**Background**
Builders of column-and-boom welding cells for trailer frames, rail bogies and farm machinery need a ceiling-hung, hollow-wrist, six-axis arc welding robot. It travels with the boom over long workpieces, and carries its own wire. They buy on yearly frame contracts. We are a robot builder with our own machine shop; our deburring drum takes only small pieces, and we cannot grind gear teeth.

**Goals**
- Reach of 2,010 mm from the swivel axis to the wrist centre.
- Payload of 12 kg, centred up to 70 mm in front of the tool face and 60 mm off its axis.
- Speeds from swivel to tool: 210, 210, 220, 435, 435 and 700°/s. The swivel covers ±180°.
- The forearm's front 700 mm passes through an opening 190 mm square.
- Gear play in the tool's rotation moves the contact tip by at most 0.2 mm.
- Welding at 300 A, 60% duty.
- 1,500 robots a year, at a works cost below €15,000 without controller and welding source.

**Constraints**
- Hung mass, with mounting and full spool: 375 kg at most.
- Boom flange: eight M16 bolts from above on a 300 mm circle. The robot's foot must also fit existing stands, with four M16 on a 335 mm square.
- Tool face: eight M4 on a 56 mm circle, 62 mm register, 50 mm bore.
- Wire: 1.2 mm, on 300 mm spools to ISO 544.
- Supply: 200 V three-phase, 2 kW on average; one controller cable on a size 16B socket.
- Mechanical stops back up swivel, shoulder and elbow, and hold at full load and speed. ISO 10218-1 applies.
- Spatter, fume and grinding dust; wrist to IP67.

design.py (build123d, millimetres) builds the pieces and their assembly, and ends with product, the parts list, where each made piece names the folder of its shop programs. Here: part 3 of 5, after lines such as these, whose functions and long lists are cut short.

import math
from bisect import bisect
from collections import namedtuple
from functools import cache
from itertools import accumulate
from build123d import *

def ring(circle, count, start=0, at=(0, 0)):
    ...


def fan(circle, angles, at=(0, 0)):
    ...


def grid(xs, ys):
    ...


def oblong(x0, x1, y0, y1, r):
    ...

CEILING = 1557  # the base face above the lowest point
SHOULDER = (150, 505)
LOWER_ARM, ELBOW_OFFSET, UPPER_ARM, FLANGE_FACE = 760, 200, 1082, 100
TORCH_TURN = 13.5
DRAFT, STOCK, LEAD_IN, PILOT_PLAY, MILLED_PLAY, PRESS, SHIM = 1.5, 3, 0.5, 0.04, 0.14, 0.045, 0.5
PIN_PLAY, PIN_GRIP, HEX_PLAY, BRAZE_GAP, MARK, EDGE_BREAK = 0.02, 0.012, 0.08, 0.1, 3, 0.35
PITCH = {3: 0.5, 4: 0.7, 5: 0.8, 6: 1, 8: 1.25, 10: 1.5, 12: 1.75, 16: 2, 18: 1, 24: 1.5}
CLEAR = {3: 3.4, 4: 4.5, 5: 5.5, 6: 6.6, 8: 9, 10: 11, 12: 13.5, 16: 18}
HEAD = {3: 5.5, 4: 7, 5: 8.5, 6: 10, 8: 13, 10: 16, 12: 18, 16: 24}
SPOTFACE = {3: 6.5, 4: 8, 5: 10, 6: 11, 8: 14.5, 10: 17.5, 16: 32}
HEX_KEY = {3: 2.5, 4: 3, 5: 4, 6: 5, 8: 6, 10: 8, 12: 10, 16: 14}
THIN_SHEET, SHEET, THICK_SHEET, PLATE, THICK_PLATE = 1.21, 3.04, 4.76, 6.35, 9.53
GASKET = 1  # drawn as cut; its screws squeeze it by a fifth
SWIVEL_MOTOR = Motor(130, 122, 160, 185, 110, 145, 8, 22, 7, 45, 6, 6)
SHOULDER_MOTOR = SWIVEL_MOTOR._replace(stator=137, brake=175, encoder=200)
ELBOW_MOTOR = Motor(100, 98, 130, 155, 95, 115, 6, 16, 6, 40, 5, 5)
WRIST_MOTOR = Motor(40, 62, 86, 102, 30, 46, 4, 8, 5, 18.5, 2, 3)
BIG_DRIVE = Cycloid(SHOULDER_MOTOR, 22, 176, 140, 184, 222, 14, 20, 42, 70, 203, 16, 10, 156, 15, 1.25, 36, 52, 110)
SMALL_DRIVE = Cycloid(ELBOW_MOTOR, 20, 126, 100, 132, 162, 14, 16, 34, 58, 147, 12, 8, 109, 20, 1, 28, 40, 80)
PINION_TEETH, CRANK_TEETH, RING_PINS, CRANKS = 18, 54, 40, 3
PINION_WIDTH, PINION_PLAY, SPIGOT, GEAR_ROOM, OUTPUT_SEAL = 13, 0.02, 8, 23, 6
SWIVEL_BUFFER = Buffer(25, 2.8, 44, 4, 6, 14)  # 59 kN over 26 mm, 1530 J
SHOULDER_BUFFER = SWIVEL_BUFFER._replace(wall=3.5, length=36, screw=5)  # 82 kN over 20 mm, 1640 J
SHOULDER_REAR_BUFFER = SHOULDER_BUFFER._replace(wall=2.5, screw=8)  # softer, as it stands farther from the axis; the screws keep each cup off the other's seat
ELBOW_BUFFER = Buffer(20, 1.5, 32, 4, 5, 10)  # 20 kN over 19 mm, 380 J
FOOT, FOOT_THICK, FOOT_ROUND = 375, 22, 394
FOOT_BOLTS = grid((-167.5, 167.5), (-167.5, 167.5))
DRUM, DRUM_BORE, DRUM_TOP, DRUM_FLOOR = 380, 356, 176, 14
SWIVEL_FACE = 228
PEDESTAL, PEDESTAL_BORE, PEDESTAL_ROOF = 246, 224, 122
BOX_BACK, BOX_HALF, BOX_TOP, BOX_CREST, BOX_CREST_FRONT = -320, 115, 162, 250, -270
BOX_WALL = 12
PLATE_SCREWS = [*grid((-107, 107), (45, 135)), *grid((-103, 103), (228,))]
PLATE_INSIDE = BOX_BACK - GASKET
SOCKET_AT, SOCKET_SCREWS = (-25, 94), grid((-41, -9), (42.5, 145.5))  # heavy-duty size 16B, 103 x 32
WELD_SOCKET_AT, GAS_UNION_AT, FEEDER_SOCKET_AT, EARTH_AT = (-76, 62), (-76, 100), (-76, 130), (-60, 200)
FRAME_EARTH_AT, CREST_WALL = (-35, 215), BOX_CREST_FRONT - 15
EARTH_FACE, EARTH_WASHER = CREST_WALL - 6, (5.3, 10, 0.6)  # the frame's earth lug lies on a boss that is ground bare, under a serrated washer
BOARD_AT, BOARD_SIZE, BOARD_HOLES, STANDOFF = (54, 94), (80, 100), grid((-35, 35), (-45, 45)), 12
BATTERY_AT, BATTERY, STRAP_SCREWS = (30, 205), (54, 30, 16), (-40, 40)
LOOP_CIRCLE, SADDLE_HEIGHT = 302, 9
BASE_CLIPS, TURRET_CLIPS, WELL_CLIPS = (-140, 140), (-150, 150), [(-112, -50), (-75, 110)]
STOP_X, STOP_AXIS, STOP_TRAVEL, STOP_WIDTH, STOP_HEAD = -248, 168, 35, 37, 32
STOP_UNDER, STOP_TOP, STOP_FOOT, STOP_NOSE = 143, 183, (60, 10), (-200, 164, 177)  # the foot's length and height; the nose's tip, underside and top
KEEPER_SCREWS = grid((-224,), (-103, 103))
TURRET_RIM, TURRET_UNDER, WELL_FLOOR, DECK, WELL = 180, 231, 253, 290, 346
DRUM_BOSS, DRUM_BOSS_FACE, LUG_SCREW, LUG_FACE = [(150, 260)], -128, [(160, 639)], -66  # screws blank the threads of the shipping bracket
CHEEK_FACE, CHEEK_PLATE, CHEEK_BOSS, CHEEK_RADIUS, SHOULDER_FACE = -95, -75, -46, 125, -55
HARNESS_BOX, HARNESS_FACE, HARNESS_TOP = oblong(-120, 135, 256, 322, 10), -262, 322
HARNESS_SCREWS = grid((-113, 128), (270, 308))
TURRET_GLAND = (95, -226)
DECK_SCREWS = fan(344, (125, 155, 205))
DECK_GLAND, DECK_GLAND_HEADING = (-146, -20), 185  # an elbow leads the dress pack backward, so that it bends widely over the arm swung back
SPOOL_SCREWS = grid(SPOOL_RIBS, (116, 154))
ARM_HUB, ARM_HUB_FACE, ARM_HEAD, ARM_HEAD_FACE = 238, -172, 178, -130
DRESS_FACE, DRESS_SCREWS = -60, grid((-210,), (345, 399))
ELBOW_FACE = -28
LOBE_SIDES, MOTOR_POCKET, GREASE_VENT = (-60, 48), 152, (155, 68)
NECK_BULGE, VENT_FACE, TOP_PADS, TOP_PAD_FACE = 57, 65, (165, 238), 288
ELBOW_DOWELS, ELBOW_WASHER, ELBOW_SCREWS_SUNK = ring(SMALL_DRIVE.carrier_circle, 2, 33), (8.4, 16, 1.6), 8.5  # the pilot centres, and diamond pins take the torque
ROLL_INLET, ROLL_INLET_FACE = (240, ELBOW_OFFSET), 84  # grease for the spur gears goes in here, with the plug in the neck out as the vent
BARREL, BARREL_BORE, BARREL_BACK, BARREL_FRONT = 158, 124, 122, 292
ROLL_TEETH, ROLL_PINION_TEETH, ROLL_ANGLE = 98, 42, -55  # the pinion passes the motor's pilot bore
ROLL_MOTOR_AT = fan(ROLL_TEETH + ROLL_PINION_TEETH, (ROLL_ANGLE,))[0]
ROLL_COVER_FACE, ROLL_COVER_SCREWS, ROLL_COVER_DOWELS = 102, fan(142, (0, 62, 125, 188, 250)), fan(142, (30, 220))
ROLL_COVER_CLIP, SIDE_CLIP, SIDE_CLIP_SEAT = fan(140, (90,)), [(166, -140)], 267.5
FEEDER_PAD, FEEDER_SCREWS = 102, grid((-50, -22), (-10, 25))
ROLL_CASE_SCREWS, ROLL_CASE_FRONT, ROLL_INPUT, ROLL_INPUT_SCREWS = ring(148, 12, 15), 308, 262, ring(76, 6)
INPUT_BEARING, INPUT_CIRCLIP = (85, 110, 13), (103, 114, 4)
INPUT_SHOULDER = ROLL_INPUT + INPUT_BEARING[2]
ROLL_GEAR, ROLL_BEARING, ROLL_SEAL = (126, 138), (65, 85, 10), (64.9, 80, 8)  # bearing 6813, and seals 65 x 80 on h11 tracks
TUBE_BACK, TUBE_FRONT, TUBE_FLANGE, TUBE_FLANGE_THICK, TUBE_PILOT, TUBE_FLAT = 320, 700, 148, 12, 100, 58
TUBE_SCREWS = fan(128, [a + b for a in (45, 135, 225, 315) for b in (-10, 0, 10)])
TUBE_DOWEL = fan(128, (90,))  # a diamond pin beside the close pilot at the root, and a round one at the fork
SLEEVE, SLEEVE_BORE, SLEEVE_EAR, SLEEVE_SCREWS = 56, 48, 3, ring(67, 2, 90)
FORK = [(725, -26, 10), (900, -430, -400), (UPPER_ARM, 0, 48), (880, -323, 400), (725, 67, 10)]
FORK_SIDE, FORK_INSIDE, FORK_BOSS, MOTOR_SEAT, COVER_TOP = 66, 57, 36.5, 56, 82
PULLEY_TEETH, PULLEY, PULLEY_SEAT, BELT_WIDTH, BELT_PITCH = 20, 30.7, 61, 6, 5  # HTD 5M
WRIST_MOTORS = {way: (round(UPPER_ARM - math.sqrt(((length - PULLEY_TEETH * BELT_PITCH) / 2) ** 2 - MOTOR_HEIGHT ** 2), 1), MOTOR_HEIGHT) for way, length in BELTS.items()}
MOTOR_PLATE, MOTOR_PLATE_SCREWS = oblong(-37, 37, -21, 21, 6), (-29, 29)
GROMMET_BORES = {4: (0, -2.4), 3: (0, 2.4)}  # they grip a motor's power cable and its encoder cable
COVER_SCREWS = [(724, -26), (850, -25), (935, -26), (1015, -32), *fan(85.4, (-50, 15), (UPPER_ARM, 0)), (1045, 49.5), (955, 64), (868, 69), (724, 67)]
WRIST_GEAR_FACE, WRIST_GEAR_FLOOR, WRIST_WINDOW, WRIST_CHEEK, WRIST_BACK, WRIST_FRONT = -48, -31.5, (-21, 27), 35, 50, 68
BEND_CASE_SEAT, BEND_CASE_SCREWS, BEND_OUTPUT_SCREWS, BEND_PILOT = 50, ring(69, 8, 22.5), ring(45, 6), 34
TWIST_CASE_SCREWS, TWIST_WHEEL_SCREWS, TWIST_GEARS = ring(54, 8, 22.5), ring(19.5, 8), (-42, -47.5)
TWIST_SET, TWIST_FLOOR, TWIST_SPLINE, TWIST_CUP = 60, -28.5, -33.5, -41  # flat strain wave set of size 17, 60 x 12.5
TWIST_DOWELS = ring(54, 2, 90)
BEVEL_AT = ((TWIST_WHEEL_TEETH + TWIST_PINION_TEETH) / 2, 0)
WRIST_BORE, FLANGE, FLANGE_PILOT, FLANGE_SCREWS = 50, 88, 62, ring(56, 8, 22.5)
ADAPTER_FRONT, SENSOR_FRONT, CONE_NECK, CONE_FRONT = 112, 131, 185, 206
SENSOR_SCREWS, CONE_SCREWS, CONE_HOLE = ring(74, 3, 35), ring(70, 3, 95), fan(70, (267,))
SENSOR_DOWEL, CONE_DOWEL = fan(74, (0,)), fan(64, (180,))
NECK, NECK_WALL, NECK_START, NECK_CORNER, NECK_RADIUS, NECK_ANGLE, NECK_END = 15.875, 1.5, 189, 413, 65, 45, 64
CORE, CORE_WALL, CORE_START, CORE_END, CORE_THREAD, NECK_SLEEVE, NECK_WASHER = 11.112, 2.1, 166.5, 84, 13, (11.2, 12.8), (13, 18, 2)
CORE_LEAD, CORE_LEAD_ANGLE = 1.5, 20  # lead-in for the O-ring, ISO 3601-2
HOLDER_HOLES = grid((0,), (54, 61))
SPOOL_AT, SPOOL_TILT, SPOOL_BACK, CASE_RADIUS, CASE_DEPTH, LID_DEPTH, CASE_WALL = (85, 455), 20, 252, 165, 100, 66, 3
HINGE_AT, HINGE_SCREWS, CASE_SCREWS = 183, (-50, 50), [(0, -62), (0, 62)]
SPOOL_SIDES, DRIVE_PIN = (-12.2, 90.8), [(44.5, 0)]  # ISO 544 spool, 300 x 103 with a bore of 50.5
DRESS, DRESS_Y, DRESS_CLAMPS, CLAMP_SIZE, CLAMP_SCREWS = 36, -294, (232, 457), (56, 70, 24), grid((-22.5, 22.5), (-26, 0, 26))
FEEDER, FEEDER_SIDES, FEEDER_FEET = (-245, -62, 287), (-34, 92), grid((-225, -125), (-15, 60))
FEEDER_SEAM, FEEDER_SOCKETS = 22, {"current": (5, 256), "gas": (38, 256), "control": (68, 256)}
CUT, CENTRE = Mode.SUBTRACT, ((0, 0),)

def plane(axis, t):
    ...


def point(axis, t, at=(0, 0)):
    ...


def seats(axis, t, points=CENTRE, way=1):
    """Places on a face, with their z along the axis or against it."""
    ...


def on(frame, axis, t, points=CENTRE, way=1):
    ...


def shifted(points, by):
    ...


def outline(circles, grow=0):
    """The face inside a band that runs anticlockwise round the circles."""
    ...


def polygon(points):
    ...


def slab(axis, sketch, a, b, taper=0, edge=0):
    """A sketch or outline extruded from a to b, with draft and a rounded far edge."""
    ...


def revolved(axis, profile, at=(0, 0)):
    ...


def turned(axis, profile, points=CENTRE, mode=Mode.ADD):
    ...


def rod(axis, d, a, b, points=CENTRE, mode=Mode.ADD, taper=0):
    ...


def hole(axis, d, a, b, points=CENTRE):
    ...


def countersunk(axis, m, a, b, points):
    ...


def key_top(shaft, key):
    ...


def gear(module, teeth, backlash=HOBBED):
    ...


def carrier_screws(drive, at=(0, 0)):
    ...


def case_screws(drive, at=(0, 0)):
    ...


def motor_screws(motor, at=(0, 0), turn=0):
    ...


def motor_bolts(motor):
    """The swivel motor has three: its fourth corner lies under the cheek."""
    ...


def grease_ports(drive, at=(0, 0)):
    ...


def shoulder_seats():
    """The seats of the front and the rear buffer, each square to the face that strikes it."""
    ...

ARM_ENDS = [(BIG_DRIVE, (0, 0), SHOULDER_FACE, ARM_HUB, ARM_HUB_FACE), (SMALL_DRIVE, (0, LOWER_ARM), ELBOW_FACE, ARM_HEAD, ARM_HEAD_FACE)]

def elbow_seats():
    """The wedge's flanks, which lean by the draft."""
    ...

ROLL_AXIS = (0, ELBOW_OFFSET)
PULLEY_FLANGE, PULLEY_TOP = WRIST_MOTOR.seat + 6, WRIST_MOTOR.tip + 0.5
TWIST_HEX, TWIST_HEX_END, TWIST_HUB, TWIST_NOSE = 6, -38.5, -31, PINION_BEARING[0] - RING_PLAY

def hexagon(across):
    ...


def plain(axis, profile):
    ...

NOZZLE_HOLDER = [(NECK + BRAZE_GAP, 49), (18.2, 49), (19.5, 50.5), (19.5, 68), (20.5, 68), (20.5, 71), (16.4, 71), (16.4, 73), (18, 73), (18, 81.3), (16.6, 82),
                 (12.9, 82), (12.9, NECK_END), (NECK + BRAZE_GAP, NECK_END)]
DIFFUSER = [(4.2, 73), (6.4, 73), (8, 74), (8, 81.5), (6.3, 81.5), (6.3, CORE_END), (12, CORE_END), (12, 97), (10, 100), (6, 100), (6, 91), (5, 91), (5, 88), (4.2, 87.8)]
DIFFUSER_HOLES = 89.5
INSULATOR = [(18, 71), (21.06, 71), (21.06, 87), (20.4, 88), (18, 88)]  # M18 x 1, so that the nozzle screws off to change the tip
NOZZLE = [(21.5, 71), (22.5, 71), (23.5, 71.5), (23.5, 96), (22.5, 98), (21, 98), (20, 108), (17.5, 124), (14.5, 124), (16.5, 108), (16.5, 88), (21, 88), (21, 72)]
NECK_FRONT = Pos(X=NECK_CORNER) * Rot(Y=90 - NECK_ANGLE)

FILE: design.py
def swan_neck(bore_d, d, start, end):
    with BuildPart() as tube:
        with BuildLine(Plane.XZ) as path:
            FilletPolyline((start, 0), (NECK_CORNER, 0), fan(2 * end, (NECK_ANGLE,), (NECK_CORNER, 0))[0], radius=NECK_RADIUS)
        with BuildSketch(plane("X", start)):
            Circle(d / 2)
            Circle(bore_d / 2, mode=CUT)
        sweep(path=path.line)
    return tube.part


def make_neck():
    return swan_neck(NECK - 2 * NECK_WALL, NECK, NECK_START, NECK_END)


CORE_TAPER = [(CORE - 2 * CORE_LEAD * math.tan(math.radians(CORE_LEAD_ANGLE)), CORE_START), (CORE, CORE_START + CORE_LEAD)]


def make_neck_core():
    inside, straight = CORE - 2 * CORE_WALL, CORE_START + CORE_LEAD
    with BuildPart() as core:
        add(swan_neck(inside, CORE, straight, CORE_END))
        turned("X", [(inside, CORE_START), *CORE_TAPER, (inside, straight)])
        add(NECK_FRONT * sleeve(0, 8, CORE_END - CORE_THREAD, CORE_END), mode=CUT)  # M8 for the diffuser
    return core.part


def make_nozzle_holder():
    with BuildPart() as holder:
        turned("Z", NOZZLE_HOLDER)
        hole("Y", 2, 0, -12, HOLDER_HOLES)  # the braze shows here when the seam is full
    return holder.part


def make_diffuser():
    with BuildPart() as diffuser:
        turned("Z", DIFFUSER)
        hole("X", 2.5, -10, 10, [(0, DIFFUSER_HOLES)])
        hole("Y", 2.5, -10, 10, [(0, DIFFUSER_HOLES)])
    return diffuser.part


def make_nozzle_insulator():
    return plain("Z", INSULATOR)


def make_nozzle():
    return plain("Z", NOZZLE)


# ---------------------------------------------------------------- Sheet pieces

CONNECTOR_PLATE = [(-108, 30, 6), (108, 30, 6), (104, BOX_CREST - 8, 6), (-104, BOX_CREST - 8, 6)]
SOCKET_HOLE = oblong(SOCKET_AT[0] - 18, SOCKET_AT[0] + 18, SOCKET_AT[1] - 44, SOCKET_AT[1] + 44, 3)  # heavy-duty size 16B


def make_connector_plate():
    a, b = PLATE_INSIDE, PLATE_INSIDE - SHEET
    with BuildPart() as plate:
        add(slab("X", CONNECTOR_PLATE, a, b))
        add(slab("X", SOCKET_HOLE, a, b), mode=CUT)
        hole("X", CLEAR[5], a, b, PLATE_SCREWS)
        hole("X", CLEAR[3], a, b, shifted(BOARD_HOLES, BOARD_AT))
        hole("X", CLEAR[4], a, b, SOCKET_SCREWS)
        hole("X", 3, a, b, [(BATTERY_AT[0] + y, BATTERY_AT[1]) for y in STRAP_SCREWS])
        hole("X", 5, a, b, [EARTH_AT])
        for d, at in ((24.2, WELD_SOCKET_AT), (14.2, GAS_UNION_AT), (20.2, FEEDER_SOCKET_AT)):
            hole("X", d, a, b, [at])
    return plate.part

def make_plate_gasket():
    with BuildPart() as gasket:
        add(slab("X", CONNECTOR_PLATE, BOX_BACK, PLATE_INSIDE))
        add(slab("X", oblong(-97, 97, FOOT_THICK + BOX_WALL, BOX_CREST - BOX_WALL, 10), BOX_BACK, PLATE_INSIDE), mode=CUT)
        hole("X", CLEAR[5], BOX_BACK, PLATE_INSIDE, PLATE_SCREWS)
    return gasket.part


def make_cover_gasket():
    with BuildPart() as gasket:
        add(slab("Y", outline(FORK, -1.3) - outline(FORK, -5), 0, GASKET))
        rod("Y", 14, 0, GASKET, COVER_SCREWS)
        add(slab("Y", outline(FORK, -1.3), 0, GASKET), mode=Mode.INTERSECT)
        hole("Y", CLEAR[4], 0, GASKET, COVER_SCREWS)
    return gasket.part


def bent(axis, corners, thickness, radius, a, b):
    """A strip from a to b along the axis, bent at the corners of its middle line."""
    with BuildSketch() as side:
        with BuildLine():
            FilletPolyline(*corners, radius=radius + thickness / 2)
        trace(line_width=thickness)
    return slab(axis, side.face(), a, b)


STRAP_RADIUS, STRAP_WIDTH = 1.5, 20
STRAP = [(way * y, z + THIN_SHEET / 2) for way in (-1, 1) for y, z in ((48, 0), (BATTERY[0] / 2 + 1, 0), (BATTERY[0] / 2 + 1, BATTERY[2]))[::-way]]


def make_battery_strap():
    with BuildPart() as strap:
        add(bent("Y", STRAP, THIN_SHEET, STRAP_RADIUS, -STRAP_WIDTH / 2, STRAP_WIDTH / 2))
        hole("Z", CLEAR[3], -1, 3, [(x, 0) for x in STRAP_SCREWS])
    return strap.part


LID_RADIUS = 3.2
HARNESS_LID = [(HARNESS_FACE - SHEET / 2, 258), (HARNESS_FACE - SHEET / 2, HARNESS_TOP + 2 + SHEET / 2), (TURRET_GLAND[1] + 30, HARNESS_TOP + 2 + SHEET / 2)]


def make_harness_lid():
    x = TURRET_GLAND[0]
    with BuildPart() as lid:
        add(slab("Y", oblong(-119, 134, 258, 316, 6), HARNESS_FACE, HARNESS_FACE - SHEET))
        add(bent("X", HARNESS_LID, SHEET, LID_RADIUS, x - 70, x + 26))
        hole("Y", CLEAR[5], HARNESS_FACE, HARNESS_FACE - SHEET, HARNESS_SCREWS)
        hole("Z", 25.3, HARNESS_TOP, HARNESS_TOP + 10, [TURRET_GLAND])
    return lid.part


def make_deck_cover():
    with BuildPart() as cover:
        rod("Z", 364, DECK, DECK + SHEET)
        add(slab("Z", polygon([(-200, -105), (-100, -105), (-100, 105), (-80, 125), (-80, 200), (-200, 200)]), DECK, DECK + SHEET), mode=Mode.INTERSECT)
        fillet(cover.edges().filter_by(Axis.Z), 5)
        hole("Z", CLEAR[5], DECK, DECK + SHEET, DECK_SCREWS)
        hole("Z", 32.3, DECK, DECK + SHEET, [DECK_GLAND])
    return cover.part


def make_motor_plate():
    with BuildPart() as plate:
        add(slab("Z", MOTOR_PLATE, 0, SHEET))
        hole("Z", WRIST_MOTOR.pilot + 0.2, 0, SHEET)
        hole("Z", CLEAR[4], 0, SHEET, motor_screws(WRIST_MOTOR)[::2])
        for x in MOTOR_PLATE_SCREWS:  # slots to tension the belt
            add(slab("Z", [(x - 2, 0, CLEAR[4] / 2), (x + 2, 0, CLEAR[4] / 2)], 0, SHEET), mode=CUT)
    return plate.part


def make_feeder_bracket():
    with BuildPart() as bracket:
        add(slab("Z", [(-235, -24, 8), (-18, -18, 8), (-18, 34, 8), (-110, 72, 8), (-235, 72, 8)], FEEDER_PAD, FEEDER_PAD + PLATE))
        hole("Z", CLEAR[6], FEEDER_PAD, FEEDER_PAD + PLATE, FEEDER_SCREWS)
        for x, y in FEEDER_FEET:  # slots to take the slack out of the torch cable
            add(slab("Z", [(x - 8, y, CLEAR[6] / 2), (x + 8, y, CLEAR[6] / 2)], FEEDER_PAD, FEEDER_PAD + PLATE), mode=CUT)
    return bracket.part


def dress_screws():
    return [p for z in DRESS_CLAMPS for p in shifted(CLAMP_SCREWS, (DRESS_Y, z))]


def make_dress_bracket():
    low, high, near, far = DRESS_CLAMPS[0] - 30, DRESS_CLAMPS[1] + 30, DRESS_Y + 24, DRESS_Y - 24
    shape = [(far, low, 6), (near, low, 6), (near + 16, 316, -10), (-204, 332, 6), (-204, 412, 6), (near + 16, 428, -10), (near, high, 6), (far, high, 6)]
    with BuildPart() as bracket:
        add(slab("X", shape, DRESS_FACE - PLATE, DRESS_FACE))
        hole("X", CLEAR[8], DRESS_FACE - PLATE, DRESS_FACE, DRESS_SCREWS)
        hole("X", 5, DRESS_FACE - PLATE, DRESS_FACE, dress_screws())
    return bracket.part


def make_clamp_plate():
    with BuildPart() as plate:
        with BuildSketch():
            RectangleRounded(CLAMP_SIZE[0] + 2, CLAMP_SIZE[1], 4)
        extrude(amount=THICK_SHEET)
        hole("Z", CLEAR[5], 0, THICK_SHEET, CLAMP_SCREWS)
    return plate.part


BRACKET_RADIUS, GUIDE_TOP, GUIDE_X, GUIDE_Y = 12, 660, -118, 329
BRACKET = [(102, DECK + THICK_PLATE / 2), (SPOOL_BACK - THICK_PLATE / 2, DECK + THICK_PLATE / 2), (SPOOL_BACK - THICK_PLATE / 2, GUIDE_TOP), (GUIDE_Y + 28, GUIDE_TOP)]
BRACKET_SIDE = [(0, DECK - 5), (186, DECK - 5), (186, 330), (120, 500), (70, 545), (GUIDE_X + 15, GUIDE_TOP - 25), (GUIDE_X + 15, GUIDE_TOP + 20),
                (GUIDE_X - 15, GUIDE_TOP + 20), (GUIDE_X - 15, GUIDE_TOP - 42), (36, 500), (48, 400), (0, 330)]
BRACKET_NOTCH = oblong(88, 220, 80, 138, 8)  # round the foot of the cheek's front wall


def spool_screws():
    return fan(2 * CASE_SCREWS[1][1], (SPOOL_TILT - 90, SPOOL_TILT + 90), SPOOL_AT)


@cache
def bracket_strip():
    return bent("X", BRACKET, THICK_PLATE, BRACKET_RADIUS, -150, 250)


def spool_bracket_as_cut():
    with BuildPart() as bracket:
        add(bracket_strip())
        add(slab("Y", polygon(BRACKET_SIDE), 90, 400), mode=Mode.INTERSECT)
        add(slab("Z", BRACKET_NOTCH, DECK, DECK + THICK_PLATE), mode=CUT)
        hole("Z", 10, DECK, DECK + THICK_PLATE, SPOOL_SCREWS)
        hole("Z", 10, DECK, DECK + THICK_PLATE, grid((115, 168), (188,)))  # spare holes for the user's fittings
        hole("Y", CLEAR[10], SPOOL_BACK - THICK_PLATE, SPOOL_BACK, [SPOOL_AT])
        hole("Y", 6, SPOOL_BACK - THICK_PLATE, SPOOL_BACK, spool_screws())
        hole("Z", 12, GUIDE_TOP - 10, GUIDE_TOP + 10, [(GUIDE_X, GUIDE_Y)])
    return bracket.part


def make_spool_bracket():
    """The cut edge is broken all round, on both sides of the plate"""
    sides = bracket_strip().faces().filter_by(Axis.X, reverse=True).sort_by(SortBy.AREA)[2:]
    with BuildPart() as bracket:
        add(spool_bracket_as_cut())
        rims = [edge for face in bracket.faces() if any(side.distance_to(face.position_at(0.5, 0.5)) < 0.01 for side in sides) for edge in face.outer_wire().edges()]
        chamfer([edge for edge in rims if sum(edge.is_same(other) for other in rims) == 1], EDGE_BREAK)
    return bracket.part


def make_encoder_board():
    with BuildPart() as board:
        with BuildSketch():
            Rectangle(*BOARD_SIZE)
            with Locations(*BOARD_HOLES):
                Circle(1.6, mode=CUT)
        extrude(amount=1.6)
    return board.part


# ---------------------------------------------------------------- Spool case: the rims lie at z = 0

SPOUT = (105, 195)
WIRE_EXIT = Pos(-134, SPOUT[1]) * Rot(X=2) * Pos(Z=22) * Rot(X=-90)  # on the spout's end wall


def spool_form(depth, way, wall=0):
    """Half of the case as a solid, with its spout on the side `way` and its hinge tab opposite."""
    near, end = SPOUT
    with BuildPart() as form:
        add(slab("Z", [(0, 0, CASE_RADIUS - wall)], 0, depth - wall, 2, 14 - wall))
        add(slab("Z", outline(oblong(*sorted((way * near, way * (CASE_RADIUS - 2))), 0, end, 12), -wall), 0, 50 - wall, 2, 8 - wall))
        if not wall:
            add(slab("Z", polygon([(-way * x, y) for x, y in ((140, -62), (HINGE_AT - 6, -62), (HINGE_AT - 6, 62), (140, 62))]), 0, CASE_WALL))
    return form.part


def spool_shell(depth, way, *trim):
    with BuildPart() as shell:
        add([spool_form(depth, way), *trim])
        add(spool_form(depth, way, CASE_WALL), mode=CUT)
        countersunk("Z", 3, 0, CASE_WALL, [(-way * (HINGE_AT - 13), y) for y in HINGE_SCREWS])
    return shell.part


@cache
def spool_case_moulding():
    floor = CASE_DEPTH - CASE_WALL
    with BuildPart() as case:
        add(spool_shell(CASE_DEPTH, -1))
        hole("Z", CLEAR[6], floor, CASE_DEPTH, CASE_SCREWS)
        hole("Z", 31, floor, CASE_DEPTH)
    return case.part


def make_spool_case():
    with BuildPart() as case:
        add(spool_case_moulding())
        add(WIRE_EXIT * revolved("Z", [(0, 1), (12.5, 1), (12.5, -5), (0, -5)]), mode=CUT)
    return case.part


LID_RIBS, LID_RIB_CIRCLE, LID_BEAD = ring(400, 3, 30), 336, (1.2, 8)  # three arcs make a star; the bead round the rim is so thick and so high


def make_spool_lid():
    (near, end), (thick, high) = SPOUT, LID_BEAD
    with BuildPart() as star:
        turned("Z", [(LID_RIB_CIRCLE + 2 * side, LID_DEPTH + z) for side, z in ((-2, -1.5), (2, -1.5), (1, 1.5), (-1, 1.5))], LID_RIBS)
        rod("Z", 2 * CASE_RADIUS - 36, LID_DEPTH - 1, LID_DEPTH + 2, mode=Mode.INTERSECT, taper=15)
    with BuildPart() as bead:
        rod("Z", 2 * (CASE_RADIUS + thick), 0, high, taper=2)
        add(slab("Z", outline(oblong(near, CASE_RADIUS - 2, 0, end, 12), thick), 0, high, 2))
        add(slab("Z", oblong(-HINGE_AT, -140, -60, 60, 1), 0, high), mode=CUT)  # it stops short of the hinge
        rod("Z", 8, 0, LID_DEPTH - 16, fan(2 * CASE_RADIUS - 4, (-25,)), taper=2)  # a rib across the side
    return spool_shell(LID_DEPTH, 1, star.part, bead.part)


# ---------------------------------------------------------------- Bought parts

GROMMET = [(0, -2), (17.8, -2), (17.8, 0), (16, 0), *(p for z in (3, 8) for p in ((16, z), (17.6, z + 0.5), (17.6, z + 1.5), (16, z + 3.5))), (16, 13), (15, 14), (0, 14)]  # two ribs seal it and shut its slit
EURO_PLUG = [(4, -37), (33, -37), (33, -50), (44, -50), (44, -26), (32, -22), (22, 5), (4, 5)]
CABLE_NIPPLE = [(6, 132), (18, 132), (18, 150), (12, 150), (12, 162), (6, 162)]


@cache
def cap_screw(m, length):
    with BuildPart() as screw:
        turned("Z", [(0, -length), (m - PITCH[m], -length), (m, PITCH[m] / 2 - length), (m, 0), (HEAD[m], 0), (HEAD[m], 0.9 * m), (HEAD[m] - 0.2 * m, m), (0, m)])
        add(slab("Z", hexagon(HEX_KEY[m]), 0.45 * m, m), mode=CUT)
    return screw.part


@cache
def button_screw(m, length):
    with BuildPart() as screw:
        head = {3: 5.7, 4: 7.6, 5: 9.5, 6: 10.5}[m]
        turned("Z", [(0, -length), (m, -length), (m, 0), (head, 0), (head, 0.08 * m), (0.9 * head, 0.22 * m), (0.8 * m, 0.55 * m), (0, 0.55 * m)])
        add(slab("Z", hexagon({3: 2, 4: 2.5, 5: 3, 6: 4}[m]), 0.15 * m, m), mode=CUT)
    return screw.part


@cache
def flat_screw(m, length):
    with BuildPart() as screw:
        turned("Z", [(0, -length), (m, -length), (m, -0.62 * m), (2.24 * m, 0), (0, 0)])
        add(slab("Z", hexagon(2), -0.5 * m, 0), mode=CUT)
    return screw.part


def set_screw(m, length):
    with BuildPart() as screw:
        rod("Z", m, -length, 0)
        add(slab("Z", hexagon(m / 2), -m / 2, 0), mode=CUT)
    return screw.part


@cache
def sleeve(bore_d, d, a, b):
    return plain("Z", [(bore_d, a), (d, a), (d, b), (bore_d, b)])


def diamond_pin(d, shank, head):
    """A round m6 shank under z = 0, and a slip-fit head that is relieved along x, so that it bears only on two lands across it."""
    land = math.degrees(math.asin(1 / 3))
    with BuildPart() as pin:
        rod("Z", d + PIN_GRIP, -shank, 0)
        rod("Z", d - PIN_PLAY, 0, head)
        for side in (0, 180):
            first, second = fan(d, (side - 90 + land, side + 90 - land))
            add(slab("Z", polygon([first, *fan(2 * d, (side - 45, side + 45)), second, *fan(0.8 * d, (side,))]), 0, head), mode=CUT)
    return pin.part


def pin_seats(frame, axis, t, points, toward=(0, 0), way=1):
    """Places of diamond pins, each relieved toward the pilot or round pin that it works with."""
    return [frame * Location(Plane(point(axis, t, at), x_dir=point(axis, t, toward) - point(axis, t, at), z_dir=point(axis, way))) for at in points]


def washer(bore_d, d, thickness):
    return sleeve(bore_d, d, 0, thickness)


def inner_ring(bore_d, d, width):
    return sleeve(bore_d, round(bore_d + 0.32 * (d - bore_d), 1), 0, width)


def outer_ring(bore_d, d, width):
    """The outer ring, with the rolling elements and shields."""
    inner, land = round(bore_d + 0.32 * (d - bore_d), 1) + 0.1, d - 0.3 * (d - bore_d)
    return plain("Z", [(inner, 0.3), (land, 0.3), (land, 0), (d, 0), (d, width), (land, width), (land, width - 0.3), (inner, width - 0.3)])


def lip_seal(shaft, d, width):
    back = (d - shaft) / 4
    return plain("Z", [(shaft + back, 0), (d, 0), (d, width), (d - back, width), (d - back, width / 3), (shaft + 1.6 * back, width / 3), (shaft + back, width), (shaft, 0.85 * width), (shaft, 0.7 * width)])


def o_ring(bore_d, cord):
    with BuildPart() as seal:
        Torus((bore_d + cord) / 2, cord / 2)
    return seal.part


def hex_bar(across, m, height):
    with BuildPart() as nut:
        add(slab("Z", hexagon(across), 0, height))
        hole("Z", m, 0, height)
    return nut.part


def motor_frame(motor, corner):
    half = motor.side / 2
    return polygon([p for x, y in ((1, -1), (1, 1), (-1, 1), (-1, -1)) for p in ((x * half, y * (half - corner)), (x * (half - corner), y * half))[::x * y]])


def motor_sockets(motor):
    """The mouths of the power and encoder sockets, which look along -y."""
    if motor is WRIST_MOTOR:
        return [Vector(x, -motor.side / 2, 8 - motor.encoder) for x in (-2.5, 10)]
    return [Vector(0, -motor.side / 2 - 14, -motor.stator + 20), Vector(0, -motor.side * 0.4 - 10, 12 - motor.encoder)]


def motor_stator(motor):
    small, flange = motor is WRIST_MOTOR, max(round(motor.side / 10), 6)
    with BuildPart() as stator:
        add(slab("Z", motor_frame(motor, motor.side / 40), 0, -flange))
        add(slab("Z", motor_frame(motor, motor.side * (0.12 if small else 0.31)), -flange, -motor.stator))
        rod("Z", motor.pilot - PILOT_PLAY, 0, 2.5 if small else 4)
        hole("Z", motor.side * 0.5, -flange, 6 - motor.stator)
        hole("Z", motor.shaft + 2.1, 5, -motor.stator)
        if small:
            hole("Z", motor.screw, 0, -7, motor_screws(motor)[::2])
        else:
            hole("Z", CLEAR[motor.screw], 0, -flange, motor_screws(motor))
            mouth = motor_sockets(motor)[0]
            if motor.side >= 100:  # ribs along the flats, and the seam of the end shield
                for turn, y in grid((0, 90, 180), range(-15, 16, 6)):
                    add(Rot(Z=turn) * slab("Z", Pos(motor.side / 2, y) * Face.make_rect(3, 3), -flange - 8, 34 - motor.stator), mode=CUT)
                add(slab("Z", Face.make_rect(200, 200) - motor_frame(motor._replace(side=motor.side - 2), motor.side * 0.31), 28 - motor.stator, 30 - motor.stator), mode=CUT)
            add(slab("Y", oblong(-16, 16, mouth.Z - 16, mouth.Z + 16, 3), -motor.side * 0.4, mouth.Y + 8))
            rod("Y", 26 if motor.side > 100 else 22, mouth.Y + 8, mouth.Y, [(0, mouth.Z)])
    return stator.part


def motor_brake(motor):
    with BuildPart() as brake:
        if motor.side < 100:
            add(slab("Z", motor_frame(motor, motor.side * 0.31), -motor.stator, -motor.brake))
        else:
            rod("Z", motor.side * 0.94, -motor.stator, -motor.brake)
            with PolarLocations(motor.side * 0.47, 28):  # cooling ribs
                add(slab("Z", Face.make_rect(8, 6), -motor.stator - 10, -motor.brake), mode=CUT)
        hole("Z", motor.side * 0.6, -motor.stator - 4, -motor.stator - 9)
        hole("Z", motor.shaft + 2.1, -motor.stator, -motor.brake)
    return brake.part


def motor_encoder(motor):
    with BuildPart() as encoder:
        if motor is WRIST_MOTOR:
            add(slab("Z", motor_frame(motor, 5), -motor.brake, -motor.encoder))
        else:
            add(slab("Z", [(0, 0, motor.side * 0.4)], -motor.brake, -motor.encoder, 8, motor.side / 16))
            mouth = motor_sockets(motor)[1]
            rod("Y", 16, -motor.side * 0.25, mouth.Y, [(0, mouth.Z)])
        hole("Z", motor.side * 0.45, -motor.brake, -motor.brake - 7)
    return encoder.part


def keyed_end(motor):
    """The shaft's end, with its key and the thread for the axial screw."""
    rod("Z", motor.shaft, motor.seat, motor.tip)
    add(slab("Z", polygon([(x, y * (motor.key / 2 - 0.01)) for x, y in ((0, -1), (key_top(motor.shaft, motor.key) - 0.2, -1), (key_top(motor.shaft, motor.key) - 0.2, 1), (0, 1))]), motor.seat + 2, motor.tip - 1))
    hole("Z", motor.end_screw, motor.tip, motor.tip - 3 * motor.end_screw)


def motor_rotor(motor):
    with BuildPart() as rotor:
        rod("Z", motor.shaft + 2, motor.seat, -motor.brake - 5)
        rod("Z", motor.side * 0.5 - 1, -max(round(motor.side / 10), 6) - 0.1, 6.1 - motor.stator)  # magnets
        rod("Z", motor.side * 0.6 - 2, -motor.stator - 5, -motor.stator - 8)  # brake disc
        rod("Z", motor.side * 0.4, -motor.brake - 3, -motor.brake - 5)  # code disc
        keyed_end(motor)
    return rotor.part


def crank_places(drive):
    return ring(drive.module * (PINION_TEETH + CRANK_TEETH), CRANKS)


def main_bearings(drive):
    return [(drive.neck + OUTPUT_SEAL + 1, drive.neck + OUTPUT_SEAL + 13), (drive.end - 12, drive.end)]


def reducer_case(drive):
    d, groove = drive.body - PILOT_PLAY, drive.face + 6
    with BuildPart() as case:
        turned("Z", [(drive.core + 4, drive.neck + 1), (d, drive.neck + 1), (d, drive.back), (drive.flange, drive.back), (drive.flange, drive.face), (d, drive.face), (d, groove - 1.4),
                     (drive.body - 3.2, groove - 1.4), (drive.body - 3.2, groove + 1.4), (d, groove + 1.4), (d, drive.end - 1), (d - 2, drive.end), (drive.core + 4, drive.end)])
        for a, b in main_bearings(drive):
            hole("Z", drive.body - 12, a, b)
        hole("Z", drive.body - 12, drive.neck, drive.neck + OUTPUT_SEAL + 1)
        hole("Z", drive.screw, drive.back, drive.face, case_screws(drive))
    return case.part


def reducer_bearing(drive):
    return sleeve(drive.core + 0.06, drive.body - 12, 0, 12)


def reducer_carrier(drive):
    pilot = drive.spigot - PILOT_PLAY
    (_, first), (second, _) = main_bearings(drive)
    with BuildPart() as carrier:
        turned("Z", [(drive.seal, -SPIGOT), (pilot - 2, -SPIGOT), (pilot, 1 - SPIGOT), (pilot, 0), (drive.carrier, 0), (drive.carrier, drive.neck), (drive.core, drive.neck),
                     (drive.core, first + 0.05), (drive.core + 3, first + 0.05), (drive.core + 3, second - 0.05), (drive.core, second - 0.05),
                     (drive.core, drive.end), (drive.hub + 4, drive.end), (drive.hub + 4, 7 - SPIGOT), (drive.seal, 7 - SPIGOT)])
        hole("Z", drive.screw, 0, drive.neck, carrier_screws(drive))
        if drive is SMALL_DRIVE:
            hole("Z", 8, 0, 9, [(-z, x) for x, z in ELBOW_DOWELS])
        hole("Z", 14.06, drive.neck, drive.end, crank_places(drive))
        hole("Z", 22, first + 2, second - 2, crank_places(drive))
    return carrier.part


def reducer_crank(drive):
    (_, first), (second, _) = main_bearings(drive)
    with BuildPart() as crank:
        rod("Z", 14, drive.neck + 0.05, drive.end + 1)
        rod("Z", 18, first + 2.05, (first + second) / 2, [(1.3, 0)])
        rod("Z", 18, (first + second) / 2, second - 2.05, [(-1.3, 0)])
        add(slab("Z", gear(drive.module, CRANK_TEETH), drive.end + 1, drive.end + PINION_WIDTH - 1))
    return crank.part


def roll_reducer_case():
    seat, (_, groove, clip), back = INPUT_BEARING[1], INPUT_CIRCLIP, ROLL_INPUT - 10
    with BuildPart() as case:
        turned("X", [(seat, back), (BARREL_BORE - 2, back), (BARREL_BORE - 2, 280), (BARREL_BORE - PILOT_PLAY, 281), (BARREL_BORE - PILOT_PLAY, BARREL_FRONT), (BARREL, BARREL_FRONT), (BARREL, ROLL_CASE_FRONT),
                     (112.06, ROLL_CASE_FRONT), (112.06, 306), (120.06, 302), (112.06, 298), (112.06, 296), (102, 296), (102, INPUT_SHOULDER), (seat, INPUT_SHOULDER)])
        hole("X", groove, ROLL_INPUT - clip, ROLL_INPUT)
        hole("X", CLEAR[4], BARREL_FRONT, ROLL_CASE_FRONT, ROLL_CASE_SCREWS)
        turned("Z", [(0, 78), (10, 78), (10, 83), (5, 85), (6.5, 89), (4, 91), (0, 91)], [((BARREL_FRONT + ROLL_CASE_FRONT) / 2, 0)])  # grease nipple of the strain wave gear
    return case.part


def roll_reducer_output():
    with BuildPart() as output:
        turned("X", [(100.1, 281), (101.9, 281), (101.9, 296.5), (112, 296.5), (112, 298), (120, 302), (112, 306), (112, 309), (138, 309), (138, TUBE_BACK), (TUBE_PILOT - PILOT_PLAY, TUBE_BACK),
                     (TUBE_PILOT - PILOT_PLAY, 322.5), (TUBE_PILOT - 1, 323), (SLEEVE + 0.2, 323), (SLEEVE + 0.2, 307), (66, 307), (66, 304.5),
                     (ROLL_SEAL[1], 304.5), (ROLL_SEAL[1], 296.5), (100.1, 296.5)])
        hole("X", 5, TUBE_BACK, TUBE_BACK - 7, TUBE_DOWEL)
        hole("X", 5, TUBE_BACK, 309, TUBE_SCREWS)
        hole("X", 3, 323, 315, SLEEVE_SCREWS)
    return output.part


def roll_wave_generator():
    with BuildPart() as generator:
        turned("X", [(64, ROLL_INPUT), (INPUT_BEARING[0], ROLL_INPUT), (INPUT_BEARING[0], INPUT_SHOULDER), (90, INPUT_SHOULDER), (90, 283), (100, 283), (100, 295),
                     (ROLL_SEAL[0], 295), (ROLL_SEAL[0], 301.5), (63, 303.5), (58, 303.5), (58, ROLL_INPUT + 3), (64, ROLL_INPUT + 3)])
        hole("X", 3, ROLL_INPUT, ROLL_INPUT + 9, ROLL_INPUT_SCREWS)
    return generator.part


def bend_reducer_case():
    with BuildPart() as case:
        turned("Y", [(56.06, 37), (61, 37), (62 - PILOT_PLAY, 37.5), (62 - PILOT_PLAY, BEND_CASE_SEAT), (76, BEND_CASE_SEAT), (76, 57), (10.06, 57), (10.06, 54), (43.1, 54), (43.1, 46),
                     (56.06, 46), (56.06, 43), (59.06, 41.5), (56.06, 40)])
        hole("Y", CLEAR[3], BEND_CASE_SEAT, 57, BEND_CASE_SCREWS)
    return case.part


def bend_reducer_output():
    with BuildPart() as output:
        turned("Y", [(0, 31), (BEND_PILOT - 1, 31), (BEND_PILOT - PILOT_PLAY, 31.5), (BEND_PILOT - PILOT_PLAY, WRIST_CHEEK), (56, WRIST_CHEEK), (56, 40), (59, 41.5), (56, 43), (56, 45.5),
                     (43, 45.5), (43, 53), (41.6, 53), (41.6, 46), (0, 46)])
        hole("Y", 4, WRIST_CHEEK, 43, BEND_OUTPUT_SCREWS)
    return output.part


def bend_wave_generator():
    with BuildPart() as generator:
        turned("Z", [(0, -9.9), (41.5, -9.9), (41.5, -3.5), (14, -3.5), (14, -2.1), (10, -2.1), (10, WRIST_MOTOR.seat), (0, WRIST_MOTOR.seat)])
        keyed_end(WRIST_MOTOR)
    return generator.part


def twist_reducer_case():
    """The circular spline."""
    with BuildPart() as case:
        rod("Y", TWIST_SET - PILOT_PLAY, TWIST_FLOOR, TWIST_SPLINE)
        hole("Y", 44.06, TWIST_FLOOR, TWIST_SPLINE)
        hole("Y", CLEAR[3], TWIST_FLOOR, TWIST_SPLINE, TWIST_CASE_SCREWS)
        hole("Y", 3 + PIN_PLAY, TWIST_FLOOR, TWIST_SPLINE, TWIST_DOWELS)
    return case.part


def twist_reducer_output():
    """The flexible cup, with its clamp ring."""
    with BuildPart() as output:
        turned("Y", [(42.6, -29), (44, -29), (44, -40), (27.2, -40), (27.2, TWIST_CUP), (11, TWIST_CUP), (11, -44), (9, -44), (9, -39), (14, -39), (14, -37), (27.2, -37), (27.2, -39.3), (42.6, -39.3)])
        hole("Y", 3, TWIST_CUP, -37, TWIST_WHEEL_SCREWS)
    return output.part


def twist_wave_generator():
    with BuildPart() as generator:
        turned("Y", [(5.05, -28.6), (8.4, -28.6), (8.4, -29), (42.5, -29), (42.5, -34), (13, -34), (13, TWIST_HEX_END), (5.05, TWIST_HEX_END)])
        add(slab("Y", hexagon(TWIST_HEX), TWIST_HUB, TWIST_HEX_END), mode=CUT)
    return generator.part


def belt(way):
    wheels = [(*WRIST_MOTORS[way], PULLEY / 2), (UPPER_ARM, 0, PULLEY / 2)]
    edge = MOTOR_SEAT + PULLEY_FLANGE + 1
    return slab("Y", outline(wheels, 2) - outline(wheels, 0.02), way * edge, way * (edge + BELT_WIDTH))


def shock_sensor():
    bellows = [p for x in (117, 121, 125) for p in ((FLANGE, x - 1), (FLANGE - 3, x), (FLANGE, x + 1))]
    with BuildPart() as sensor:
        turned("X", [(34, ADAPTER_FRONT - 3), (39.9, ADAPTER_FRONT - 3), (39.9, ADAPTER_FRONT), (FLANGE, ADAPTER_FRONT), *bellows, (FLANGE, SENSOR_FRONT), (43.9, SENSOR_FRONT),
                     (43.9, SENSOR_FRONT + 3), (34, SENSOR_FRONT + 3)])
        hole("X", CLEAR[4], ADAPTER_FRONT, SENSOR_FRONT, SENSOR_SCREWS)
        hole("X", SPOTFACE[4], ADAPTER_FRONT + 10, SENSOR_FRONT, SENSOR_SCREWS)
        hole("X", 4, SENSOR_FRONT, SENSOR_FRONT - 10, CONE_SCREWS)
        hole("X", 4 + PIN_PLAY, ADAPTER_FRONT, ADAPTER_FRONT + 7, SENSOR_DOWEL)
        hole("X", 4 + PIN_PLAY, SENSOR_FRONT, SENSOR_FRONT - 7, CONE_DOWEL)
    return sensor.part


def feeder():
    back, front, top = FEEDER
    floor = FEEDER_PAD + PLATE
    side = [(back + 10, floor + 10, 10), (front - 10, floor + 10, 10), (front - 22, top - 22, 22), (back + 50, top - 22, 22), (back + 10, 225, 10)]
    with BuildPart() as unit:
        add(slab("Y", side, *FEEDER_SIDES, 0, 8))
        add(slab("Y", outline(side, 1) - outline(side, -1.5), FEEDER_SEAM - 1, FEEDER_SEAM + 1), mode=CUT)
        add([slab("Z", oblong(x - 10, x + 10, FEEDER_SEAM - 12, FEEDER_SEAM + 12, 3), top - 2, top + 5, edge=2) for x in (back + 62, front - 34)])  # hinges of the lid
        add(slab("X", oblong(FEEDER_SIDES[0] + 8, FEEDER_SIDES[1] - 10, floor + 14, top - 22, 8), front, front - 4), mode=CUT)  # recessed panel
        rod("X", 22, front - 4, front, FEEDER_SOCKETS.values())
        rod("X", 33, front - 4, front + 25, [ROLL_AXIS])  # Euro torch socket
        rod("Y", 40, FEEDER_SIDES[1], FEEDER_SIDES[1] + 22, [(-150, 205)])
        hole("Z", 6, floor, floor + 12, FEEDER_FEET)
    return unit.part


def spool():
    front, back = SPOOL_SIDES
    with BuildPart() as reel:
        turned("Z", [(50.5, front), (300, front), (300, front + 4), (270, front + 4), (270, back - 4), (300, back - 4), (300, back), (50.5, back)])
        turned("Z", [(62, front), (190, front), (190, back - 4), (62, back - 4)], mode=CUT)
        hole("Z", 11, back - 4, back, DRIVE_PIN)
    return reel.part


def spool_axle():
    """The head at its front is the screw that sets the brake."""
    with BuildPart() as axle:
        turned("Z", [(0, -26), (28, -26), (28, -20), (20, -20), (20, 95), (30, 95), (30, CASE_DEPTH), (0, CASE_DEPTH)])
        add(slab("Z", hexagon(8), -26, -21), mode=CUT)
        hole("Z", 10, CASE_DEPTH, CASE_DEPTH - 24)
    return axle.part


def spool_hub():
    back = SPOOL_SIDES[1]
    with BuildPart() as hub:
        turned("Z", [(32, -30), (48, -30), (50, -29), (50, back), (104, back), (104, 94.95), (20.06, 94.95), (20.06, -20), (32, -20)])
        rod("Z", 10, back, back - 14, DRIVE_PIN)
    return hub.part


def spool_nut():
    front = SPOOL_SIDES[0]
    with BuildPart() as nut:
        rod("Z", 78, front, front - 16)
        hole("Z", 50, front, front - 16)
        hole("Z", 16, front, front - 16, ring(84, 8))
    return nut.part


def hinge_leaf(way):
    """One leaf of the friction hinge, about y; the fixed leaf carries the pin."""
    with BuildPart() as leaf:
        add(slab("Z", polygon([(way * x, y) for x, y in ((5.5, -58), (18, -58), (18, 58), (5.5, 58))]), CASE_WALL, CASE_WALL + 2))
        for a, b in [(-19.9, 19.9)] if way > 0 else [(-40, -20), (20, 40)]:
            rod("Y", 10, a, b)
            add(slab("Z", polygon([(0, a), (way * 6, a), (way * 6, b), (0, b)]), CASE_WALL, CASE_WALL + 1.9))
        rod("Y", 5, -20, 20, mode=CUT if way > 0 else Mode.ADD)
        hole("Z", CLEAR[3], 0, 10, [(way * 13, y) for y in HINGE_SCREWS])
    return leaf.part


def clamp_half():
    with BuildPart() as half:
        add(slab("Z", Face.make_rect(*CLAMP_SIZE[:2]), 0, CLAMP_SIZE[2]))
        hole("Y", DRESS, -50, 50)
        hole("Z", CLEAR[5], 0, CLAMP_SIZE[2], CLAMP_SCREWS)
    return half.part


def gland(thread, through, grip, d, height):
    """A threaded fitting that grips a conduit or bundle, on a wall's face at z = 0."""
    return plain("Z", [(through, -9), (thread - 2, -9), (thread, -8), (thread, 0), (d, 0), (d, height - 2), (d - 2, height), (grip, height), (grip, 2), (through, 2)])


GLAND_BEND, GLAND_ANGLE, GLAND_COLLAR = 38, 90, 3
GLAND_MOUTH = Pos(GLAND_BEND, 0, GLAND_COLLAR) * Rot(Y=GLAND_ANGLE) * Pos(X=-GLAND_BEND)


def elbow_gland(thread, through, grip, d, height):
    with BuildPart() as fitting:
        turned("Z", [(through, -9), (thread - 2, -9), (thread, -8), (thread, 0), (d, 0), (d, GLAND_COLLAR), (through, GLAND_COLLAR)])
        with BuildSketch(Plane.XY.offset(GLAND_COLLAR)):
            Circle(grip / 2 - 1)
            Circle(through / 2, mode=CUT)
        revolve(axis=Axis((GLAND_BEND, 0, GLAND_COLLAR), (0, 1, 0)), revolution_arc=GLAND_ANGLE)
        add(GLAND_MOUTH * revolved("Z", [(through, 0), (d, 0), (d, height - 2), (d - 2, height), (grip, height), (grip, 2), (through, 2)]))
    return fitting.part


def tie_saddle():
    with BuildPart() as saddle:
        add(slab("Z", oblong(-10, 10, -8, 8, 3), 0, SADDLE_HEIGHT))
        add(slab("X", oblong(-4, 4, 3, 6, 1), -10, 10), mode=CUT)
        rod("Z", 6, -9, 0)
    return saddle.part


def bulkhead(d, outside):
    """A panel fitting through the connector plate, whose outer face is z = 0."""
    return plain("Z", [(0, -SHEET - 12), (d, -SHEET - 12), (d, 0), (d + 8, 0), (d + 8, 5), (d + 2, 5), (d + 2, outside), (d / 2, outside), (d / 2, 3), (0, 3)])

def fork_grommet():
    with BuildPart() as grommet:
        turned("Z", GROMMET)
        for d, at in GROMMET_BORES.items():
            hole("Z", d, GROMMET[0][1], GROMMET[-1][1], [at])
    return grommet.part


def base_socket():
    y, z = SOCKET_AT
    face = PLATE_INSIDE - SHEET
    with BuildPart() as socket:
        add(slab("X", oblong(y - 22, y + 22, z - 58, z + 58, 4), face, face - 4))
        add(slab("X", outline(SOCKET_HOLE, 3), face - 4, face - 29))
        add(slab("X", outline(SOCKET_HOLE, -0.5), face, face + 12))
        add(slab("X", outline(SOCKET_HOLE, -1), face - 14, face - 29), mode=CUT)
        hole("X", CLEAR[4], face, face - 4, SOCKET_SCREWS)
    return socket.part


def battery():
    """The pack's case has a groove for its strap."""
    with BuildPart() as pack:
        add(slab("Z", Face.make_rect(*BATTERY[:2]), 0, BATTERY[2] + 2, edge=4))
        add(slab("Z", Face.make_rect(BATTERY[0], STRAP_WIDTH + 0.4), BATTERY[2], BATTERY[2] + 2), mode=CUT)
    return pack.part


def grease_plug():
    with BuildPart() as plug:
        rod("Z", 10, -8, 0)
        add(slab("Z", hexagon(5), -4, 0), mode=CUT)
    return plug.part


# ---------------------------------------------------------------- Where the pieces stand

BASE = Location(Plane((0, 0, CEILING), x_dir=(0, -1, 0), z_dir=(0, 0, -1)))
ARM = BASE * Pos(SHOULDER[0], 0, SHOULDER[1])
ELBOW = ARM * Pos(Z=LOWER_ARM)
UPPER = ELBOW * Pos(Z=ELBOW_OFFSET)
WRIST = UPPER * Pos(X=UPPER_ARM)
TOOL = WRIST * Rot(X=TORCH_TURN)
TIP = TOOL * NECK_FRONT
SWIVEL_DRIVE = BASE * seats("Z", SWIVEL_FACE, way=-1)[0]
SHOULDER_DRIVE = ARM * seats("Y", SHOULDER_FACE, way=-1)[0] * Rot(Z=-90)
ELBOW_DRIVE = ELBOW * seats("Y", ELBOW_FACE, way=-1)[0] * Rot(Z=-90)
# name: place, reducer, motor, the body with the carrier, the body with the case
CYCLOIDS = {"swivel": (SWIVEL_DRIVE, BIG_DRIVE, SWIVEL_MOTOR, "turret", "base"), "shoulder": (SHOULDER_DRIVE, BIG_DRIVE, SHOULDER_MOTOR, "turret", "lower arm"),
            "elbow": (ELBOW_DRIVE, SMALL_DRIVE, ELBOW_MOTOR, "elbow housing", "lower arm")}
MOTOR_AT = {name: at * Pos(Z=-drive.wall) for name, (at, drive, *_) in CYCLOIDS.items()}
MOTOR_AT["roll"] = UPPER * seats("X", ROLL_COVER_FACE, [ROLL_MOTOR_AT])[0] * Rot(Z=ROLL_ANGLE + 180)
MOTOR_AT["bend"] = UPPER * seats("Y", MOTOR_SEAT, [WRIST_MOTORS[1]])[0] * Rot(Z=180)
MOTOR_AT["twist"] = UPPER * seats("Y", -MOTOR_SEAT, [WRIST_MOTORS[-1]], -1)[0]
ROLL_ROTOR = MOTOR_AT["roll"] * Rot(Z=180 / ROLL_PINION_TEETH)
ROLL_SHAFT_AT = UPPER * Rot(X=ROLL_ANGLE)
PULLEYS = {"bend rotor": MOTOR_AT["bend"], "twist rotor": MOTOR_AT["twist"], "bend input": WRIST * seats("Y", MOTOR_SEAT)[0], "twist input": WRIST * seats("Y", -MOTOR_SEAT, way=-1)[0]}
BEVEL_PINION_AT = WRIST * seats("Y", 0, [BEVEL_AT], -1)[0]
BEVEL_RING_AT = TOOL * seats("X", BEVEL_AT[0])[0]
SPOOL = BASE * seats("Y", SPOOL_BACK + CASE_DEPTH, [SPOOL_AT], -1)[0] * Rot(Z=SPOOL_TILT)
BOARD = BASE * seats("X", PLATE_INSIDE + STANDOFF, [BOARD_AT])[0]
BATTERY_SEAT = BASE * seats("X", PLATE_INSIDE, [BATTERY_AT])[0]
PLATE_OUTSIDE, LID_TOP, CLAMP_MIDDLE = PLATE_INSIDE - SHEET, HARNESS_TOP + 2 + SHEET, DRESS_FACE + CLAMP_SIZE[2]
SADDLES = {"base": [BASE * Rot(Z=a) * Pos(LOOP_CIRCLE / 2, 0, DRUM_FLOOR) for a in BASE_CLIPS],
           "turret": [BASE * Rot(Z=a) * Pos(LOOP_CIRCLE / 2, 0, TURRET_UNDER) * Rot(X=180) for a in TURRET_CLIPS]
           + [BASE * Pos(x, y, WELL_FLOOR) * Rot(Z=math.degrees(math.atan2(y, x))) for x, y in WELL_CLIPS],
           "elbow housing": [at * Rot(Z=-90) for at in on(UPPER, "X", ROLL_COVER_FACE, ROLL_COVER_CLIP, -1)] + on(ELBOW, "Z", SIDE_CLIP_SEAT, SIDE_CLIP)}
GREASE_PLUGS = {"base": on(BASE, "Z", PEDESTAL_ROOF - 1, grease_ports(BIG_DRIVE), -1),
                "lower arm": [p for drive, at, _, _, back in ARM_ENDS for p in on(ARM, "Y", back + 10, grease_ports(drive, at), -1)],
                "elbow housing": on(ELBOW, "Y", VENT_FACE, [GREASE_VENT]) + on(ELBOW, "Y", ROLL_INLET_FACE, [ROLL_INLET])}
GUIDE_EYE = on(BASE, "Z", GUIDE_TOP + THICK_PLATE / 2, [(GUIDE_X, GUIDE_Y)])[0]
DECK_ELBOW = BASE * Pos(*DECK_GLAND, DECK + SHEET) * Rot(Z=DECK_GLAND_HEADING)
SWIVEL_STOP = BASE * Pos(Z=-0.1)
BUFFER_SEATS = {"swivel stop": [at for way in (1, -1) for at in on(SWIVEL_STOP, "Y", way * STOP_HEAD / 2, [(STOP_X, STOP_AXIS)], way)],
                "turret": [BASE * at for at in shoulder_seats()], "lower arm": [ARM * at for at in elbow_seats()]}
X, Y, Z = (Vector(Plane(BASE).from_local_coords(v)) - BASE.position for v in ((1, 0, 0), (0, 1, 0), (0, 0, 1)))


def drive_screws(name, case_length, carrier_length, pinion_length, back, sunk):
    at, drive, motor, carrier, case = CYCLOIDS[name]
    title, bolts = name.capitalize(), [(x, -y) for x, y in motor_bolts(motor)]
    return {f"{title} case screw": (cap_screw, drive.screw, case_length, {case: on(at, "Z", back, case_screws(drive))}),
            f"{title} carrier screw": (cap_screw, drive.screw, carrier_length, {carrier: on(at, "Z", sunk - drive.wall, carrier_screws(drive), -1)}),
            f"{title} motor screw": (cap_screw, motor.screw, {8: 30, 6: 25}[motor.screw], {carrier: on(MOTOR_AT[name], "Z", -motor.side / 10, bolts, -1)}),
            f"{title} pinion screw": (cap_screw, motor.end_screw, pinion_length, {f"{name} rotor": on(at, "Z", drive.end + PINION_WIDTH)})}


def buffer_screws(size, body, places=None):
    return cap_screw, size.screw, size.floor + size.thread - 2, {body: [at * Pos(Z=size.floor) for at in places or BUFFER_SEATS[body]]}


# name: kind, thread, length, and the places of its heads on each body
# All screws in metal but the earth screws go in with thread locker, which also seals those whose holes run into a gear room.
SCREWS = {
    **drive_screws("swivel", 80, 35, 75, SWIVEL_FACE - PEDESTAL_ROOF, 0),
    **drive_screws("shoulder", 90, 35, 75, SHOULDER_FACE - ARM_HUB_FACE, 0),
    **drive_screws("elbow", 80, 25, 60, ELBOW_FACE - ARM_HEAD_FACE, ELBOW_SCREWS_SUNK),
    "Anchor bolt": (cap_screw, 16, 45, {"base": on(BASE, "Z", FOOT_THICK + 2, FOOT_BOLTS)}),
    "Connector plate screw": (cap_screw, 5, 12, {"base": on(BASE, "X", PLATE_OUTSIDE, PLATE_SCREWS, -1)}),
    "Socket screw": (cap_screw, 4, 12, {"base": on(BASE, "X", PLATE_OUTSIDE - 4, SOCKET_SCREWS, -1)}),
    "Standoff screw": (button_screw, 3, 8, {"base": on(BASE, "X", PLATE_OUTSIDE, shifted(BOARD_HOLES, BOARD_AT), -1)}),
    "Board screw": (button_screw, 3, 6, {"base": on(BOARD, "Z", 1.6, BOARD_HOLES)}),
    "Strap screw": (button_screw, 3, 5, {"base": on(BATTERY_SEAT, "Z", THIN_SHEET, [(x, 0) for x in STRAP_SCREWS])}),
    "Frame earth screw": (cap_screw, 5, 10, {"base": on(BASE, "X", EARTH_FACE - EARTH_WASHER[2], [FRAME_EARTH_AT], -1)}),
    "Keeper screw": (cap_screw, 6, 12, {"base": on(BASE, "Z", STOP_TOP + THICK_SHEET, KEEPER_SCREWS)}),
    "Swivel buffer screw": buffer_screws(SWIVEL_BUFFER, "swivel stop"),
    "Shoulder buffer screw": buffer_screws(SHOULDER_BUFFER, "turret", BUFFER_SEATS["turret"][:1]),
    "Shoulder rear buffer screw": buffer_screws(SHOULDER_REAR_BUFFER, "turret", BUFFER_SEATS["turret"][1:]),
    "Elbow buffer screw": buffer_screws(ELBOW_BUFFER, "lower arm"),
    "Earth screw": (cap_screw, 5, 10, {"base": on(BASE, "X", PLATE_INSIDE, [EARTH_AT])}),
    "Harness lid screw": (cap_screw, 5, 12, {"turret": on(BASE, "Y", HARNESS_FACE - SHEET, HARNESS_SCREWS, -1)}),
    "Deck screw": (cap_screw, 5, 12, {"turret": on(BASE, "Z", DECK + SHEET, DECK_SCREWS)}),
    "Blanking screw": (cap_screw, 8, 12, {"turret": on(BASE, "Y", DRUM_BOSS_FACE, DRUM_BOSS, -1) + on(BASE, "Y", LUG_FACE, LUG_SCREW)}),
    "Spool bracket screw": (cap_screw, 8, 25, {"turret": on(BASE, "Z", DECK + THICK_PLATE, SPOOL_SCREWS)}),
